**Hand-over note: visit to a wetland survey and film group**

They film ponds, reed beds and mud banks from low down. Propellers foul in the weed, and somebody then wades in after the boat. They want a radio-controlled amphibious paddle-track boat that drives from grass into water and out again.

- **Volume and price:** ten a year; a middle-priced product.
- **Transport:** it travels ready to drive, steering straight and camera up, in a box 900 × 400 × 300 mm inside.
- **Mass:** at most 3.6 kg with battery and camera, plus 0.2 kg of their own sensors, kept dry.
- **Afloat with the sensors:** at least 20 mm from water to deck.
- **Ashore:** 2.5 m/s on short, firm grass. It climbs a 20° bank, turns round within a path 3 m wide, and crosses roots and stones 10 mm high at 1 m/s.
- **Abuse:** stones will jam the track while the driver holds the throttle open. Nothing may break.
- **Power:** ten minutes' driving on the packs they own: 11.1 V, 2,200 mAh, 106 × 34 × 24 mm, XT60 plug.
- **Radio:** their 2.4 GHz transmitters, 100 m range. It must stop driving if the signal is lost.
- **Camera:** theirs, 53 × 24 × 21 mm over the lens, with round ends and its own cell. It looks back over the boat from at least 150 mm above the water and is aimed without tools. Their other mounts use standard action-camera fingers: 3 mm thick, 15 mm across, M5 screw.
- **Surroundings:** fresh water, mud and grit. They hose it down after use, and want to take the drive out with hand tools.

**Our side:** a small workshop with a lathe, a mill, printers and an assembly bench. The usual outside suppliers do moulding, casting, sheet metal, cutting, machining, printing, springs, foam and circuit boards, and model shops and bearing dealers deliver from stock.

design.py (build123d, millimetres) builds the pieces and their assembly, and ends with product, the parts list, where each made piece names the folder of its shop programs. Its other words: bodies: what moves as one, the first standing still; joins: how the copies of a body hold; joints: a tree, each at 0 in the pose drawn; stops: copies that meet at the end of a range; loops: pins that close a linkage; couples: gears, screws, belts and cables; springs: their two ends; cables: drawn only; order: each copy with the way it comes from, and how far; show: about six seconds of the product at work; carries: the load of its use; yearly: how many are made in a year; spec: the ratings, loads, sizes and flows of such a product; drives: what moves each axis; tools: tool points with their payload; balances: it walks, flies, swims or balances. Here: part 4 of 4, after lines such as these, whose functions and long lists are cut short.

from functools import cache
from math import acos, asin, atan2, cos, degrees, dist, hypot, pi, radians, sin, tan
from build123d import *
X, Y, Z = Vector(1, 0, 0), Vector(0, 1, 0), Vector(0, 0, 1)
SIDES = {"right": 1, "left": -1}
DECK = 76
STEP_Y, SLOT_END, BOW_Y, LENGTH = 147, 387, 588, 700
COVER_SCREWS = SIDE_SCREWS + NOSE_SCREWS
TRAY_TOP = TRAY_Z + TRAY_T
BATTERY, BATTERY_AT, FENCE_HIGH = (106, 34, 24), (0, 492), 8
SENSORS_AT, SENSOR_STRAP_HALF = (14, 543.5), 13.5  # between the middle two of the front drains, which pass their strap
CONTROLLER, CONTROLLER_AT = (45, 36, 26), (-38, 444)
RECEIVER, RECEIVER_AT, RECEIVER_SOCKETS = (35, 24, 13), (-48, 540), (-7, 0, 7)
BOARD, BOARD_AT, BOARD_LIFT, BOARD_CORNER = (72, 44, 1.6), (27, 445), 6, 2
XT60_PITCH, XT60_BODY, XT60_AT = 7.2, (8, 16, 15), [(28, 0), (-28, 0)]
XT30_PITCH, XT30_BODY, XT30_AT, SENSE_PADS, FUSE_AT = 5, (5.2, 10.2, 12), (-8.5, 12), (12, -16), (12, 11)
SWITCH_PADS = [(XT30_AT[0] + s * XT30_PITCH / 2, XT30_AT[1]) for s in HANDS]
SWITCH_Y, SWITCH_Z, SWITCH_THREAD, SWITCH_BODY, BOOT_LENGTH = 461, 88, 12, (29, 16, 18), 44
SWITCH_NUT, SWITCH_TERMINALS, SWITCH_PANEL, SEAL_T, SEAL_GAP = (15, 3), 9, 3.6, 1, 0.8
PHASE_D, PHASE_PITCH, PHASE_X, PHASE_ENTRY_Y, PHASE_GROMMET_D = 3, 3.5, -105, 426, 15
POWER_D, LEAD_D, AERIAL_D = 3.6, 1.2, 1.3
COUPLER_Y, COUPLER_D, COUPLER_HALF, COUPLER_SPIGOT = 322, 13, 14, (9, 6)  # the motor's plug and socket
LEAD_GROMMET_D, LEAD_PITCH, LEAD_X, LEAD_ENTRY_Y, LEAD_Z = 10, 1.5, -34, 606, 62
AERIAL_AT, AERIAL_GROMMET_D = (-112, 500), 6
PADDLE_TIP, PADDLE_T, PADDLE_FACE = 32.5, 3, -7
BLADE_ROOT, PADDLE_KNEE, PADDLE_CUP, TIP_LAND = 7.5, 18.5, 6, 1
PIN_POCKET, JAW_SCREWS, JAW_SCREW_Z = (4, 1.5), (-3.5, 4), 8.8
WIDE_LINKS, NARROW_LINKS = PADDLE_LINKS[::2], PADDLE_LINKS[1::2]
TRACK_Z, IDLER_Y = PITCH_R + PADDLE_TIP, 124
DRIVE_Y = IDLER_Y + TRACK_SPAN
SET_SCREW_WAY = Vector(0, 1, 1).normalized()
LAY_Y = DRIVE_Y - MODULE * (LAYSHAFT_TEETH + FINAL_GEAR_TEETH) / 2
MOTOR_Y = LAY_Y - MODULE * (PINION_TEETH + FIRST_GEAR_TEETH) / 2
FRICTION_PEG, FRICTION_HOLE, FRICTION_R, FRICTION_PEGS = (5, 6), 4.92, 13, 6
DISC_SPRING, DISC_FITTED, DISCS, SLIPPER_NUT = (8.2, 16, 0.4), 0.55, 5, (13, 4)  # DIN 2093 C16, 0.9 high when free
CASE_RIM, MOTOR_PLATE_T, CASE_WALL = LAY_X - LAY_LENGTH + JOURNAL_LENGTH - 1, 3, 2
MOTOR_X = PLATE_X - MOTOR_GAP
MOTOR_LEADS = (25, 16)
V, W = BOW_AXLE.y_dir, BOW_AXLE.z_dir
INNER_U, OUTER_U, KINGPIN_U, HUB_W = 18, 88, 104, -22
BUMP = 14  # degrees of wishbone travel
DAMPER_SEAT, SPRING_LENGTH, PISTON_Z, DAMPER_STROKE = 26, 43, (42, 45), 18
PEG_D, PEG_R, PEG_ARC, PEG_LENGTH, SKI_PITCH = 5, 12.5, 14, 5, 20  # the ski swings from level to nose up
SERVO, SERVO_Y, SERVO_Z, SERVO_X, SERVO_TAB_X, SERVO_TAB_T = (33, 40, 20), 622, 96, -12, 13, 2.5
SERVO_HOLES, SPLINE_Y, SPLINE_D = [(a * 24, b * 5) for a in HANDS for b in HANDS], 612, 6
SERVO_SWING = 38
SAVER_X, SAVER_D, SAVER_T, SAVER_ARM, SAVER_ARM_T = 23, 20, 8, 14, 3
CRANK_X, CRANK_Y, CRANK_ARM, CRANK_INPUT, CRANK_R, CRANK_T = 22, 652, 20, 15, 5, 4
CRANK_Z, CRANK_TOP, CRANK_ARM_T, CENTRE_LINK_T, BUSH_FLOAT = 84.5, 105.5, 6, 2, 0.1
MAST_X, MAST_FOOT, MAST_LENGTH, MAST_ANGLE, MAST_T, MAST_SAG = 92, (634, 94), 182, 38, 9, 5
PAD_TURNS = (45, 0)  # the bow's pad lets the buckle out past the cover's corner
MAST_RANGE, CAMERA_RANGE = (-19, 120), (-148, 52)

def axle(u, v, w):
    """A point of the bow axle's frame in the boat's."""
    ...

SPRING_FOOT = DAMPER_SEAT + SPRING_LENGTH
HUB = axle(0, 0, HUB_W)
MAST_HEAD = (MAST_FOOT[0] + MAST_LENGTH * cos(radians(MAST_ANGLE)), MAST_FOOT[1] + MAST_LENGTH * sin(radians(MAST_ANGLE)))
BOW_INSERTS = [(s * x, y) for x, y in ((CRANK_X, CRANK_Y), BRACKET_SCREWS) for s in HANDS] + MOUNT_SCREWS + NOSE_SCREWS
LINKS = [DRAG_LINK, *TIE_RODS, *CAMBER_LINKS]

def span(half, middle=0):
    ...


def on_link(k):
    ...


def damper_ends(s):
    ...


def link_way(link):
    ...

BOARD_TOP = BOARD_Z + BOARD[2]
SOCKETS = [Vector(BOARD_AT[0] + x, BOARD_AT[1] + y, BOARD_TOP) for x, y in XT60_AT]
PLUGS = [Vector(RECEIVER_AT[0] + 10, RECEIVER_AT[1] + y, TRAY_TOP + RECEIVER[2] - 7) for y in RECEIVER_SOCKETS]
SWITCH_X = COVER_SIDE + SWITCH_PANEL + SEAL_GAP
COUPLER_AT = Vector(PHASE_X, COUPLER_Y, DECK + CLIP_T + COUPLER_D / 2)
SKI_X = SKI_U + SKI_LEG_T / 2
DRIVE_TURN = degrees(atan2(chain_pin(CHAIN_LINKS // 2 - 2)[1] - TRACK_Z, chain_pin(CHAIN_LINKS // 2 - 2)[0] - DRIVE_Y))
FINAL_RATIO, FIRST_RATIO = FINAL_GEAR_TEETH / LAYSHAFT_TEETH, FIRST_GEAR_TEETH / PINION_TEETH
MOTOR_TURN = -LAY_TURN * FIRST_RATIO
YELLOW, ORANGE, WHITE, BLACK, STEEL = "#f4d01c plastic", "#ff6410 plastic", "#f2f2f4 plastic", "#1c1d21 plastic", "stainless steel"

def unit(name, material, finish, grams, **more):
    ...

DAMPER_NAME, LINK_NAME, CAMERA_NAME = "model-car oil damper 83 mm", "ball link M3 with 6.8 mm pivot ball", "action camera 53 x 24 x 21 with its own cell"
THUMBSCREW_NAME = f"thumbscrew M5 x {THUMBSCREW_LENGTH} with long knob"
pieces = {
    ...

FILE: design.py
    "Thumbscrew knob": unit(THUMBSCREW_NAME, "PC", BLACK, 2),
    "Camera": unit(CAMERA_NAME, "PC", WHITE, 25),
    "Camera lens": unit(CAMERA_NAME, "glass", "#2a1c1c plastic", 2),
}


def copies(name, *numbers):
    return [f"{name}-{n}" for n in numbers]


def first(name, count):
    return copies(name, *range(1, count + 1))


def each(number, *names):
    return [f"{name}-{number}" for name in names]


def hinge(name, on, moves, point, axis, **more):
    return {"name": name, "type": "hinge", "on": on, "moves": moves, "at": point, "axis": axis, **more}


def put(names, way=None, travel=40, **more):
    return {"put": [names] if isinstance(names, str) else names, **({"from": way, "travel": travel} if way else {}), **more}


def group(name, *steps):
    return {"group": name, "steps": list(steps)}


def rings(kind, n):
    return each(n, f"{kind} inner ring", f"{kind} outer ring")


def joined(how, host, *names):
    return [[name, host, how] for name in names]


PADDLES = first("Wide paddle", len(WIDE_LINKS)) + first("Narrow paddle", len(NARROW_LINKS))
JAWS, BOW_INSERT_NAMES = first("Paddle jaw", len(PADDLES)), copies("Small insert", *range(7, 7 + len(BOW_INSERTS)))
LINK_NAMES = ["drag link", *(f"{side} {kind}" for kind in ("tie rod", "camber link") for side in SIDES)]
LINK_RODS = ["Drag rod-1", *first("Tie rod", 2), *first("Camber rod", 2)]

# Screws in metal threads are set with thread-locker
# The slipper turns as one with the layshaft, as it does below its setting
bodies = {
    "hull": ["Bay-1"],
    "drive sprocket": [*each(1, "Drive sprocket", "Drive shaft", "Final gear", "Cross pin", "Drive pin", "Gear shim", "Shaft washer", "Shaft screw"), *first("Drive inner ring", 2)],
    "idler": ["Idler sprocket-1", *first("Idler outer ring", 2)],
    "layshaft": [*each(1, "Layshaft", "First gear", "Gear bush", "Slipper nut"), *first("Disc spring", DISCS), *first("Slipper plate", 2), *first("Friction peg", FRICTION_PEGS), *first("Layshaft inner ring", 2)],
    "rotor": each(1, "Motor rotor", "Pinion", "Pinion set screw"),
    "servo horn": each(1, "Servo output", "Servo saver", "Saver screw", "Pivot ball", "Inner ball screw", "Inner ball nut"),
    "driven bellcrank": [*each(1, "Driven bellcrank", "Ball screw", "Ball nut"), "Pivot ball-2"],
    "idler bellcrank": ["Idler bellcrank-1"],
    "centre link": ["Centre link-1", *first("Link bush", 2), *copies("Pivot ball", 3, 5), *first("Centre link screw", 2), *first("Centre link nut", 2)],
    **{name: [rod, *each(2 * k + 1, "Rod end", "Jam nut"), *each(2 * k + 2, "Rod end", "Jam nut")] for k, (name, rod) in enumerate(zip(LINK_NAMES, LINK_RODS))},
    "mast": ["Mast-1", *each(2, "Thumbscrew", "Thumbscrew knob", "Dome nut")],
    "camera": each(1, "Camera holder", "Camera", "Camera lens"),
}

joints = [
    hinge("track", "hull", "drive sprocket", (0, DRIVE_Y, TRACK_Z), -X),
    hinge("idler", "hull", "idler", (0, IDLER_Y, TRACK_Z), -X),
    hinge("layshaft", "hull", "layshaft", (CASE_RIM, LAY_Y, TRACK_Z), -X),
    hinge("motor", "hull", "rotor", (MOTOR_X, MOTOR_Y, TRACK_Z), -X),
    hinge("steering", "hull", "servo horn", (SAVER_X, SPLINE_Y, SERVO_Z), X, range=span(SERVO_SWING)),
    hinge("driven bellcrank", "hull", "driven bellcrank", (CRANK_X, CRANK_Y, CRANK_Z), Z),
    hinge("idler bellcrank", "hull", "idler bellcrank", (-CRANK_X, CRANK_Y, CRANK_Z), Z),
    hinge("centre link", "driven bellcrank", "centre link", (CRANK_X, CRANK_Y + CRANK_ARM, CRANK_Z), Z),
    *({"name": name, "type": "ball", "on": on, "moves": name, "at": link[0][0], "axis": link_way(link)}
      for name, on, link in zip(LINK_NAMES, ("servo horn", "centre link", "centre link", "hull", "hull"), LINKS)),
    hinge("mast tilt", "hull", "mast", (MAST_X, *MAST_FOOT), X, range=MAST_RANGE, holds_by=["Buckle-1", "Mast-1"]),
    hinge("camera tilt", "mast", "camera", (MAST_X, *MAST_HEAD), X, range=CAMERA_RANGE, holds_by=["Mast-1", "Camera holder-1"]),
]

loops = [
    {"between": ["centre link", "idler bellcrank"], "at": (-CRANK_X, CRANK_Y + CRANK_ARM, CRANK_Z), "axis": Z},
    *({"between": [name, end], "type": "ball", "at": link[1][0], "axis": link[1][1]}
      for name, end, link in zip(LINK_NAMES, ("driven bellcrank", "right knuckle", "left knuckle", "right carrier", "left carrier"), LINKS)),
]

joins = [
    *joined("glue", "Bay-1", "Bow-1", "Right waist-1", "Left waist-1", *copies("Dowel", 5, 6, 7, 8, 9, 10)),
    *joined("glue", "Right waist-1", "Stern-1", "Right float-1", *copies("Dowel", 1, 2, 11, 12)),
    *joined("glue", "Right float-1", "Stern-1"),
    *joined("glue", "Left waist-1", "Stern-2", "Left float-1", *copies("Dowel", 3, 4, 13, 14)),
    *joined("glue", "Left float-1", "Stern-2"),
    # These four stick by foam tape, which can be peeled and isn't drawn
    *joined("glue", "Tray-1", "Speed controller-1", "Receiver-1"),
    ["Camera pad-1", "Bow-1", "glue"], ["Camera pad-2", "Stern-1", "glue"],
    ["Buckle-1", "Camera pad-1", "snap"], ["Camera-1", "Camera holder-1", "snap"], ["Camera lens-1", "Camera-1", "glue"],
    # All inserts are knurled and melted in with a hot tip, not pressed cold
    *joined("press", "Bay-1", *first("Small insert", 6)),
    *joined("press", "Bow-1", *BOW_INSERT_NAMES),
    *joined("press", "Bay-1", "Motor grommet-1", "Lead grommet-2", "Aerial grommet-1"),
    *joined("press", "Bow-1", "Lead grommet-1", "Bung-3"),
    *joined("tie", "Battery strap-1", "Battery-1", "Tray-1"),  # closed by its own hooks and loops
    *joined("tie", "Sensor strap-1", "Tray-1"),
    *joined("solder", "Power board-1", *first("Power socket", 2), "Switch socket-1"),
    # Plugs hold by their sprung contacts and pull out by hand; of the two XT60 pairs one is male to female, the other female to male
    *joined("press", "Receiver-1", *first("Servo plug", 3)),
    *([f"Power plug-{n}", f"Power socket-{n}", "press"] for n in (1, 2)),
    ["Switch plug-1", "Switch socket-1", "press"], ["Motor plug-1", "Motor socket-1", "press"], ["Motor socket-1", "Plug clip-1", "clamp"],
    ["Cross pin-1", "Drive shaft-1", "press"], ["Bearing cap-1", "Motor plate-1", "glue"],
    *joined("press", "First gear-1", "Gear bush-1", *first("Friction peg", FRICTION_PEGS)),
    *joined("press", "Idler sprocket-1", *first("Idler outer ring", 2)),
    *joined("press", "Gear case-1", "Drive outer ring-2", "Shaft seal-1", "Layshaft outer ring-1", *copies("Large insert", 11, 12, 13), *first("Frame dowel", 2), *first("Case dowel", 2)),
    ["Drive outer ring-1", "Frame plate-1", "press"], ["Layshaft outer ring-2", "Motor plate-1", "press"],
    ["Servo saver-1", "Servo output-1", "press"],  # a spline, kept on by the saver's screw
]

stops, springs, axle_steps = [], [], []
for n, (side, s) in enumerate(SIDES.items(), 1):
    Side, (top, foot), pair = side.title(), damper_ends(s), (2 * n - 1, 2 * n)
    down, outward = (foot - top).normalized(), s * X
    bodies |= {
        f"{side} wishbone": [f"{Side} wishbone-1", *each(n, "Outer pivot screw", "Outer pivot nut", "Damper foot screw", "Damper foot nut")],
        f"{side} carrier": [f"{Side} hub carrier-1", *each(n, "Kingpin", "Kingpin nut", "Clevis screw", "Clevis nut"), f"Pivot ball-{6 + 2 * n}"],
        f"{side} knuckle": [f"{Side} knuckle-1", *each(n, "Stub axle", "Ski sleeve", "Ski nut"), *copies("Ski inner ring", *pair), *each(n + 1, "Ball screw", "Ball nut"), f"Pivot ball-{2 + 2 * n}"],
        f"{side} ski": [*each(n, "Ski hub", "Ski", "Fin"), *copies("Ski outer ring", *pair), *copies("Fin screw", *pair)],
        f"{side} damper": each(n, "Damper body", "Spring"),
        f"{side} damper rod": each(n, "Damper rod", "Damper eye", "Bump stop"),
    }
    joints += [
        hinge(f"{side} suspension", "hull", f"{side} wishbone", axle(s * INNER_U, 0, 0), -s * V, range=(0, BUMP)),
        hinge(f"{side} carrier", f"{side} wishbone", f"{side} carrier", axle(s * OUTER_U, 0, HUB_W), V),
        hinge(f"{side} kingpin", f"{side} carrier", f"{side} knuckle", axle(s * KINGPIN_U, 0, HUB_W), W),
        # The ski's weight holds it level against its peg, so that it can neither trip nor dive; a bump lifts the wishbone and then tips the ski's nose up
        hinge(f"{side} ski", f"{side} knuckle", f"{side} ski", (s * SKI_X, HUB.Y, HUB.Z), X, range=(0, SKI_PITCH), holds_by="load", after={f"{side} suspension": BUMP / 2}),
        hinge(f"{side} damper", "hull", f"{side} damper", top, V),
        {"name": f"{side} damper stroke", "type": "slide", "on": f"{side} damper", "moves": f"{side} damper rod", "at": top + down * PISTON_Z[0], "axis": -down},
    ]
    loops.append({"between": [f"{side} damper rod", f"{side} wishbone"], "at": foot, "axis": V})
    stops += [{"joint": f"{side} suspension", "at": a, "between": each(n, name, "Damper body")} for a, name in ((0, "Damper rod"), (BUMP, "Bump stop"))]
    stops += [{"joint": f"{side} ski", "at": a, "between": [f"Ski hub-{n}", f"{Side} knuckle-1"]} for a in (0, SKI_PITCH)]
    springs.append({"copy": f"Spring-{n}", "from": [f"{side} damper", top + down * DAMPER_SEAT], "to": [f"{side} damper rod", top + down * SPRING_FOOT]})
    joins += [
        *joined("press", f"Stern-{n}", *copies("Large insert", *pair)),
        *joined("press", f"{Side} block-1", *copies("Large insert", 3 + 2 * n, 4 + 2 * n)),
        *joined("press", f"{Side} waist-1", f"Large insert-{8 + n}", f"Bung-{n}"),
        [f"Bump stop-{n}", f"Damper rod-{n}", "press"],
        [f"Small insert-{16 + n}", f"{Side} axle block-1", "press"],
        [f"Stub axle-{n}", f"{Side} knuckle-1", "press"],
        *joined("press", f"Ski hub-{n}", *copies("Ski outer ring", *pair)),
    ]
    axle_steps += [
        group(f"{side} upright",
              put(f"{Side} knuckle-1"), put(f"Stub axle-{n}", outward), put(f"{Side} hub carrier-1", -outward),
              put(f"Kingpin-{n}", W), put(f"Kingpin nut-{n}", -W, 10),
              put(f"{Side} wishbone-1", -outward), put(f"Outer pivot screw-{n}", -V), put(f"Outer pivot nut-{n}", V, 10)),
        put(f"@{side} upright", outward + W * 0.3, 80),
        put(f"Inner pivot screw-{n}", V, 60), put(f"Inner pivot nut-{n}", -V, 6),
        group(f"{side} damper", put(each(n, "Damper body", "Damper rod")), put(f"Bump stop-{n}", down, 20), put(f"Spring-{n}", down, 60),
              put(f"Damper eye-{n}", down, 20), put(f"Damper post-{n}", -V, 20)),
        put(f"@{side} damper", W, 90), put(f"Damper top screw-{n}", -V),
        put(f"Damper washer-{n}", V, 10), put(f"Damper top nut-{n}", V, 10),
        put(f"Damper foot screw-{n}", V), put(f"Damper foot nut-{n}", -V, 5),
    ]


def link_group(k):
    steps = [put(LINK_RODS[k])]
    for end, way in ((2 * k + 1, -link_way(LINKS[k])), (2 * k + 2, link_way(LINKS[k]))):
        steps += [put(f"Jam nut-{end}", way, 14), put(each(end, "Rod end", "Pivot ball"), way, 12)]
    return group(LINK_NAMES[k], *steps)


def ski_steps(n, side, s):
    inboard, outboard = 2 * n - 1, 2 * n
    return [
        group(f"{side} ski",
              put(f"Ski hub-{n}"), put(rings("Ski", inboard), -s * X, 10), put(f"Ski sleeve-{n}", s * X, 20), put(rings("Ski", outboard), s * X, 15),
              put(f"Ski-{n}", -Z), put(f"Fin-{n}", -Z), put(copies("Fin screw", inboard, outboard), s * X, 20)),
        put(f"@{side} ski", s * X), put(f"Ski nut-{n}", s * X, 15),
    ]


PIN_WAY = Y * cos(radians(DRIVE_TURN)) + Z * sin(radians(DRIVE_TURN))

order = [
    put("Bay-1"), put(first("Small insert", 6), Z, 10), put("Lead grommet-2", Y, 10),
    put(copies("Dowel", 5, 6, 7, 8), -Y, 20), put(copies("Dowel", 9, 10), Y, 20),
    put("Bow-1", Y), put(["Right waist-1", "Left waist-1"], -Y),
    put(first("Dowel", 4), -Y, 20), put(first("Stern", 2), -Y),
    put(BOW_INSERT_NAMES, Z, 10), put(copies("Large insert", 1, 2, 3, 4, 9, 10), Z, 25),
    put(["Motor grommet-1", "Lead grommet-1", "Aerial grommet-1"], Z, 10), put("Bung-1", -X, 10), put("Bung-2", X, 10), put("Bung-3", Y, 10),
    put(copies("Dowel", 11, 12), X, 20), put(copies("Dowel", 13, 14), -X, 20), put("Right float-1", X), put("Left float-1", -X),

    group("right frame", put("Frame plate-1"), put(rings("Drive", 1), X, 10)),
    group("idler", put("Idler sprocket-1"), put(rings("Idler", 1), X, 10), put(rings("Idler", 2), -X, 10)),
    group("output", put("Drive shaft-1"), put("Final gear-1", -X), put("Cross pin-1", PIN_WAY, 30)),
    group("first gear", put("First gear-1"), put("Gear bush-1", -X, 10), put(first("Friction peg", FRICTION_PEGS), -X, 10)),
    group("layshaft", put("Layshaft-1"), put("Slipper plate-1", -X), put("@first gear", -X), put("Slipper plate-2", -X),
          *(put(name, -X, 20) for name in first("Disc spring", DISCS)), put("Slipper nut-1", -X, 20)),
    group("motor",
          put("Motor plate-1"), put(rings("Layshaft", 2), X, 10), put("Bearing cap-1", -X, 10), put("Motor gasket-1", -X, 10),
          put(["Motor stator-1", "Motor rotor-1"], -X), put(first("Motor screw", 2), X, 25),
          put("Pinion-1", X, 25), put("Pinion set screw-1", Y * cos(radians(MOTOR_TURN)) + Z * sin(radians(MOTOR_TURN)), 10)),
    group("right block", put("Right block-1"), put(copies("Large insert", 5, 6), Z, 20)),
    group("left block", put("Left block-1"), put(copies("Large insert", 7, 8), Z, 20)),
    group("loop",
          put("Drive sprocket-1"), put("Slide rail-1", X), put("@idler", X), put("Chain-1", in_place="wound"),
          *(put(name, path=[X * -2, on_link(k).z_axis.direction * 25]) for name, k in zip(PADDLES, (*WIDE_LINKS, *NARROW_LINKS))),
          put(JAWS, X, 50), put(first("Paddle screw", len(JAW_SCREWS) * len(PADDLES)), X, 60)),
    group("track",
          put("Gear case-1"), put(copies("Large insert", 11, 12), X, 10), put(rings("Drive", 2), -X), put("Shaft seal-1", X, 10), put(rings("Layshaft", 1), -X),
          put(first("Frame dowel", 2), X, 30), put(first("Case dowel", 2), -X, 15), put("Large insert-13", -Z, 10), put("Drain washer-1", -Z, 10), put("Drain screw-1", -Z, 15),
          put("Gear shim-1", -X), put("@output", -X, 70), put("Drive pin-1", PIN_WAY, 60),
          put("Rear axle-1", X, 130), put("Idler shim-2", X, 130), put("@loop", X, 160), put("Idler shim-1", X, 130), put("@right frame", X, 130),
          put(first("Frame screw", 2), X, 60), put("Shaft washer-1", X, 10), put("Shaft screw-1", X, 15),
          put("Frame bar-2", -X), put("Frame bar-1", X), put("Bar bolt-1", -X, 80), put("Bar nut-1", X, 15),
          put("@layshaft", -X), put("Case gasket-1", -X), put("@motor", -X), put(first("Case screw", 4), -X, 80),
          put("Right axle block-1", X, 50), put("Left axle block-1", -X, 50),
          put(copies("Small insert", 17, 18), SET_SCREW_WAY, 10), put(first("Axle set screw", 2), SET_SCREW_WAY, 15),
          put("@right block", X, 120), put("@left block", -X, 120), put(first("Bar screw", 4), Z, 70)),
    # Six screws hold the whole drive in the hull, and it lifts out again with its blocks
    put("@track", Z, 100), put(first("Track screw", 2), Z, 40), put(first("Block washer", 4), Z, 30), put(first("Block screw", 4), Z, 30),

    group("bow axle",
          put("Axle bracket-1"), put("Damper tower-1", W), put(first("Tower screw", 2), -V, 25), put(first("Tower nut", 2), V, 10), put("Tie bar-1", V), *axle_steps,
          link_group(3), put("@right camber link", W, 25), link_group(4), put("@left camber link", W, 25),
          put([*copies("Inner ball screw", 2, 3), *first("Clevis screw", 2)], -V, 25), put([*copies("Inner ball nut", 2, 3), *first("Clevis nut", 2)], V, 8)),
    put("@bow axle", Z, 60), put(first("Bracket screw", 2), Z, 30),
    group("steering",
          put("Centre link-1"), put(first("Link bush", 2), -Z), put(["Driven bellcrank-1", "Idler bellcrank-1"], -Z),
          link_group(1), put("@right tie rod", Z), link_group(2), put("@left tie rod", Z),
          put(first("Centre link screw", 2), Z), put(first("Centre link nut", 2), -Z, 10), put(first("Crank post", 2), -Z)),
    put("Servo mount-1", Z), put(first("Mount screw", 4), Z, 40), put(["Servo case-1", "Servo output-1"], Z), put(first("Servo screw", 4), X, 30),
    put("@steering", path=[[0, 0, 35], [0, -30, 0], [0, 0, 80]]), put(first("Crank washer", 2), Z, 10), put(first("Crank screw", 2), Z, 40),
    put(copies("Ball screw", 2, 3), W, 25), put(copies("Ball nut", 2, 3), -W, 10),
    group("saver", put("Servo saver-1"), link_group(0), put("@drag link", X, 20), put("Inner ball screw-1", X, 25), put("Inner ball nut-1", -X, 10)),
    put("@saver", X, 20), put("Saver screw-1", X, 15), put("Ball screw-1", Z, 25), put("Ball nut-1", -Z, 7),
    *(step for n, (side, s) in enumerate(SIDES.items(), 1) for step in ski_steps(n, side, s)),

    group("camera", put("Camera holder-1"), put(["Camera-1", "Camera lens-1"], -Y, 25)),
    group("mast", put("Buckle-1"), put("Mast-1", Z), put("@camera", Z), *(put(each(n, "Thumbscrew", "Thumbscrew knob"), -X, 60) for n in (1, 2)), put(first("Dome nut", 2), X, 15)),
    put(first("Camera pad", 2), Z, 15),

    group("power board", put("Power board-1"), put([*first("Power socket", 2), "Switch socket-1"], Z, 20)),
    group("tray",
          put("Tray-1"), put(["Speed controller-1", "Receiver-1", "Battery-1"], Z),
          put("Battery strap-1", in_place="wound"), put("Sensor strap-1", in_place="wound")),
    put("@tray", Z, 80), put(first("Tray screw", 4), Z, 60), put("@power board", Z, 60), put(first("Board screw", 4), Z, 60),
    put([*first("Power plug", 2), "Switch plug-1", *first("Servo plug", 3)], Z, 30),
    group("motor socket", put("Motor socket-1"), put("Plug clip-1", Y, 15)),
    put("@motor socket", Z, 20), put("Clip screw-1", Z, 20), put("Motor plug-1", -Y, 7), put("Gasket-1", Z, 15),
    group("cover", put("Cover-1"), put("Switch seal-1", X, 10), put("Main switch-1", X, 50), put("Switch boot-1", -X, 50)),
    put("@cover", Z), put(first("Cover screw", len(COVER_SCREWS)), Z, 12),
    put("@mast", path=[Y.rotate(Axis.Z, PAD_TURNS[0]) * -38, Z * 90]),
]


def cable(d, finish, *points):
    return {"d": d, "finish": finish, "through": [["hull", point, way] for point, way in points]}


def lead(colours, *points):
    """Cores side by side; each point gives the place, the way, and the direction in which they lie apart."""
    return [cable(LEAD_D, f"{colour} rubber", *((Vector(point) + across * LEAD_PITCH * (k - (len(colours) - 1) / 2), way) for point, way, across in points))
            for k, colour in enumerate(colours)]


def phase_wire(k, finish):
    """Two lengths: from the motor to its plug, and from the socket to the controller."""
    pin, low = COUPLER_AT + X * (k - 1) * PHASE_PITCH, TRAY_TOP + 6 + 4 * k
    return [cable(PHASE_D, finish, ((pin.X, MOTOR_Y + MOTOR_LEADS[0], TRACK_Z + MOTOR_LEADS[1]), Y), (pin - Y * COUPLER_HALF, Y)),
            cable(PHASE_D, finish, (pin + Y * COUPLER_HALF, Y), ((pin.X, PHASE_ENTRY_Y - 14, DECK + 16), Y), ((pin.X, PHASE_ENTRY_Y, DECK + 2), -Z), ((pin.X, PHASE_ENTRY_Y, DECK - 6), -Z),
                  ((CONTROLLER_AT[0] - CONTROLLER[0] / 2, PHASE_ENTRY_Y + 8, low), X))]


# Supply rails
#   11.1 V, 10 A running, 18 A at the controller's limit: battery > XT60 > 20 A fuse > XT30 > main switch > XT60 > speed controller, in 2.5 mm2 silicone wire.
#   The fuse is rated no higher than any plug, wire or winding behind it. The switch cuts both drives.
#   6 V, 3 A: the controller's regulator > receiver > servo, in flat three-core 0.33 mm2 lead.
#   The pack has no protection circuit of its own: the fuse guards it against a short, and the controller stops at 3.3 V a cell.
# Motor: three 1.5 mm2 phase wires through a sealed 30 A plug, from the controller, which commutates without sensors and brakes electrically.
#   The controller is set to hold the motor's current to 18 A, under the 24 A at which the slipper would slip, and to switch off after 1 s of stall until the throttle is centred.
# Servo: power and pulse from receiver channel 1; its own potentiometer closes the loop. Throttle: channel 2, neutral on loss of signal.
# Pack voltage: the board's divider > the receiver's voltage input. Aerial: coaxial lead out through the side deck. Camera: its own cell, and no lead.
# The switch's wires are long enough to lay the cover beside the hatch, and unplug there; no lead is fixed across the battery.
cables = [length for k, finish in enumerate(("#e8703c rubber", "#7c84a0 rubber", "black rubber")) for length in phase_wire(k, finish)]
for s, finish in ((1, "red rubber"), (-1, "black rubber")):
    inlet, outlet = (p + Vector(0, s * XT60_PITCH / 2, XT60_BODY[2] + 9) for p in SOCKETS)
    pack = Vector(BATTERY_AT[0] + BATTERY[0] / 2, BATTERY_AT[1] + 4 * s, TRAY_TOP + 14)
    pad = Vector(BOARD_AT[0] + SWITCH_PADS[s < 0][0], BOARD_AT[1] + SWITCH_PADS[s < 0][1], BOARD_TOP + XT30_BODY[2] + 9)
    terminal = Vector(SWITCH_X + SWITCH_NUT[1] + SWITCH_BODY[2], SWITCH_Y + s * SWITCH_TERMINALS, SWITCH_Z)
    cables += [
        cable(POWER_D, finish, (pack, X), (pack + Vector(20 + 3 * s, 0, 20), Z), ((66 + 4 * s, 468, 90), -Y), (inlet, -Z)),
        cable(POWER_D, finish, (outlet, Z), (outlet + Vector(-15, 0, 15), -X), (Vector(outlet.X - 30, outlet.Y, TRAY_TOP + CONTROLLER[2]), -Z)),
        cable(POWER_D, "red rubber", (pad, Z), ((pad.X, 488, 104), Y), ((-7, 512 + 4 * s, 104), -X), ((-32 - 4 * s, 490, 102), -Y), (terminal, -X)),
    ]
throttle, sense, steering = (p + Z * 14 for p in PLUGS)
cables += [
    *lead(("black", "red", "white"), ((-38, CONTROLLER_AT[1] + 14, TRAY_TOP + CONTROLLER[2]), Z, Y), ((-50, 462, 68), -X, Y), ((-63, 492, 58), Y, X), ((-54, 522, 66), X + Y, X - Y), (throttle, -Z, X)),
    *lead(("red", "black"), ((BOARD_AT[0] + SENSE_PADS[0] + 1, BOARD_AT[1] + SENSE_PADS[1], BOARD_TOP), Z, X), ((20, 420, 58), -X, Z), ((-50, 420, 64), -X, Z), ((-72, 445, 66), Y, Z),
          ((-71, 505, 58), Y, Z), ((-52, RECEIVER_AT[1], 68), X, Z), (sense, -Z, X)),
    *lead(("#e0c838", "#d8b030", "#c8a030"), (steering, Z, X), ((LEAD_X, BOW_Y - 8, LEAD_Z), Y, X), ((LEAD_X, BOW_Y + 6, LEAD_Z), Y, X), ((LEAD_X, LEAD_ENTRY_Y, DECK - 4), Z, X),
          ((LEAD_X, LEAD_ENTRY_Y, DECK + 3), Z, X), ((SERVO_X, LEAD_ENTRY_Y, SERVO_Z - 4), X, -Z)),
    cable(AERIAL_D, "#bfe0dc rubber", ((RECEIVER_AT[0] - RECEIVER[0] / 2, RECEIVER_AT[1], TRAY_TOP + 7), -X), ((-100, 520, 44), -X - Y), ((*AERIAL_AT, DECK - 12), Z), ((*AERIAL_AT, DECK + 6), Z),
          ((-120, 497, 104), Z - X), ((-140, 491, 110), -X), ((-167, 501, 110), (-1, 0.5, 0))),
]

product = {
    "name": "Amphibious paddle-track boat",
    "yearly": 10,
    "pieces": pieces,
    "bodies": bodies,
    "joins": joins,
    "joints": joints,
    "stops": stops,
    "loops": loops,
    "springs": springs,
    "couples": [
        {"follows": "idler", "drive": "track", "between": ["Idler sprocket-1", "Drive sprocket-1"], "belt": "Chain-1"},
        {"follows": "layshaft", "drive": "track", "ratio": -FINAL_RATIO, "between": ["Layshaft-1", "Final gear-1"]},
        {"follows": "motor", "drive": "layshaft", "ratio": -FIRST_RATIO, "between": ["Pinion-1", "First gear-1"]},
    ],
    "drives": [
        {"joint": "track", "by": ["Motor stator-1", "Motor rotor-1"], "rated": 1.2, "peak": 2.1, "speed": 4700},  # 9.5 mN m/A at 10 and 18 A, 14:1, 88%; the controller's current limit sets the peak
        {"joint": "steering", "by": ["Servo case-1", "Servo output-1"], "rated": 0.6, "peak": 1.8, "speed": 350},
    ],
    "tools": [{"on": "Tray-1", "at": (*SENSORS_AT, TRAY_TOP), "payload_kg": 0.2}],
    "balances": True,  # it swims; ashore it stands without power
    "carries": [{"on": ["Tray-1"], "newtons": 2}],
    "cables": cables,
    "order": order,
    "show": [
        {"move": {"camera tilt": 20, "track": 180, "right suspension": 3, "left suspension": 3}, "seconds": 1},
        {"move": {"track": 720, "steering": SERVO_SWING, "right suspension": 2, "left suspension": 6}, "seconds": 1.5, "steady": True},
        {"move": {"track": 1440, "steering": -SERVO_SWING, "right suspension": 6, "left suspension": 2}, "seconds": 2, "steady": True},
        {"move": {"track": 1800, "steering": 0, "right suspension": BUMP, "left suspension": BUMP, "right ski": SKI_PITCH, "left ski": SKI_PITCH}, "seconds": 1},
        {"move": {"track": 1980, "right suspension": 0, "left suspension": 0, "right ski": 0, "left ski": 0, "camera tilt": 0}, "seconds": 1},
    ],
    "spec": {
        "grams": 2800,
        "volts": 11.1, "watts": 112, "run_hours": 0.17,  # 80% of 2.2 Ah at 10 A
        "loads": [
            {"joint": "track", "newton_metres": 2.8},  # the slipper's setting
            {"joint": "steering", "newton_metres": 0.8},
            {"on": "Wide paddle-8", "newtons": 69, "way": Y, "at": (on_link(WIDE_LINKS[7]) * Pos(40, PADDLE_FACE + PADDLE_CUP / 2, PADDLE_TIP - 2)).position},  # a stone stops one wing of the ground run until the slipper gives
            {"on": "Fin-1", "newtons": 60, "way": Z, "at": (SKI_X, HUB.Y, 0)},  # knocks: twice the boat's weight from below, once from the side
            {"on": "Fin-1", "newtons": 25, "way": X, "at": (SKI_X, HUB.Y, 0)},
            {"on": "Fin-1", "newtons": 80, "way": -Y, "at": (SKI_X, HUB.Y, 0)},  # a root catches the fin at 1 m/s
        ],
    },
}
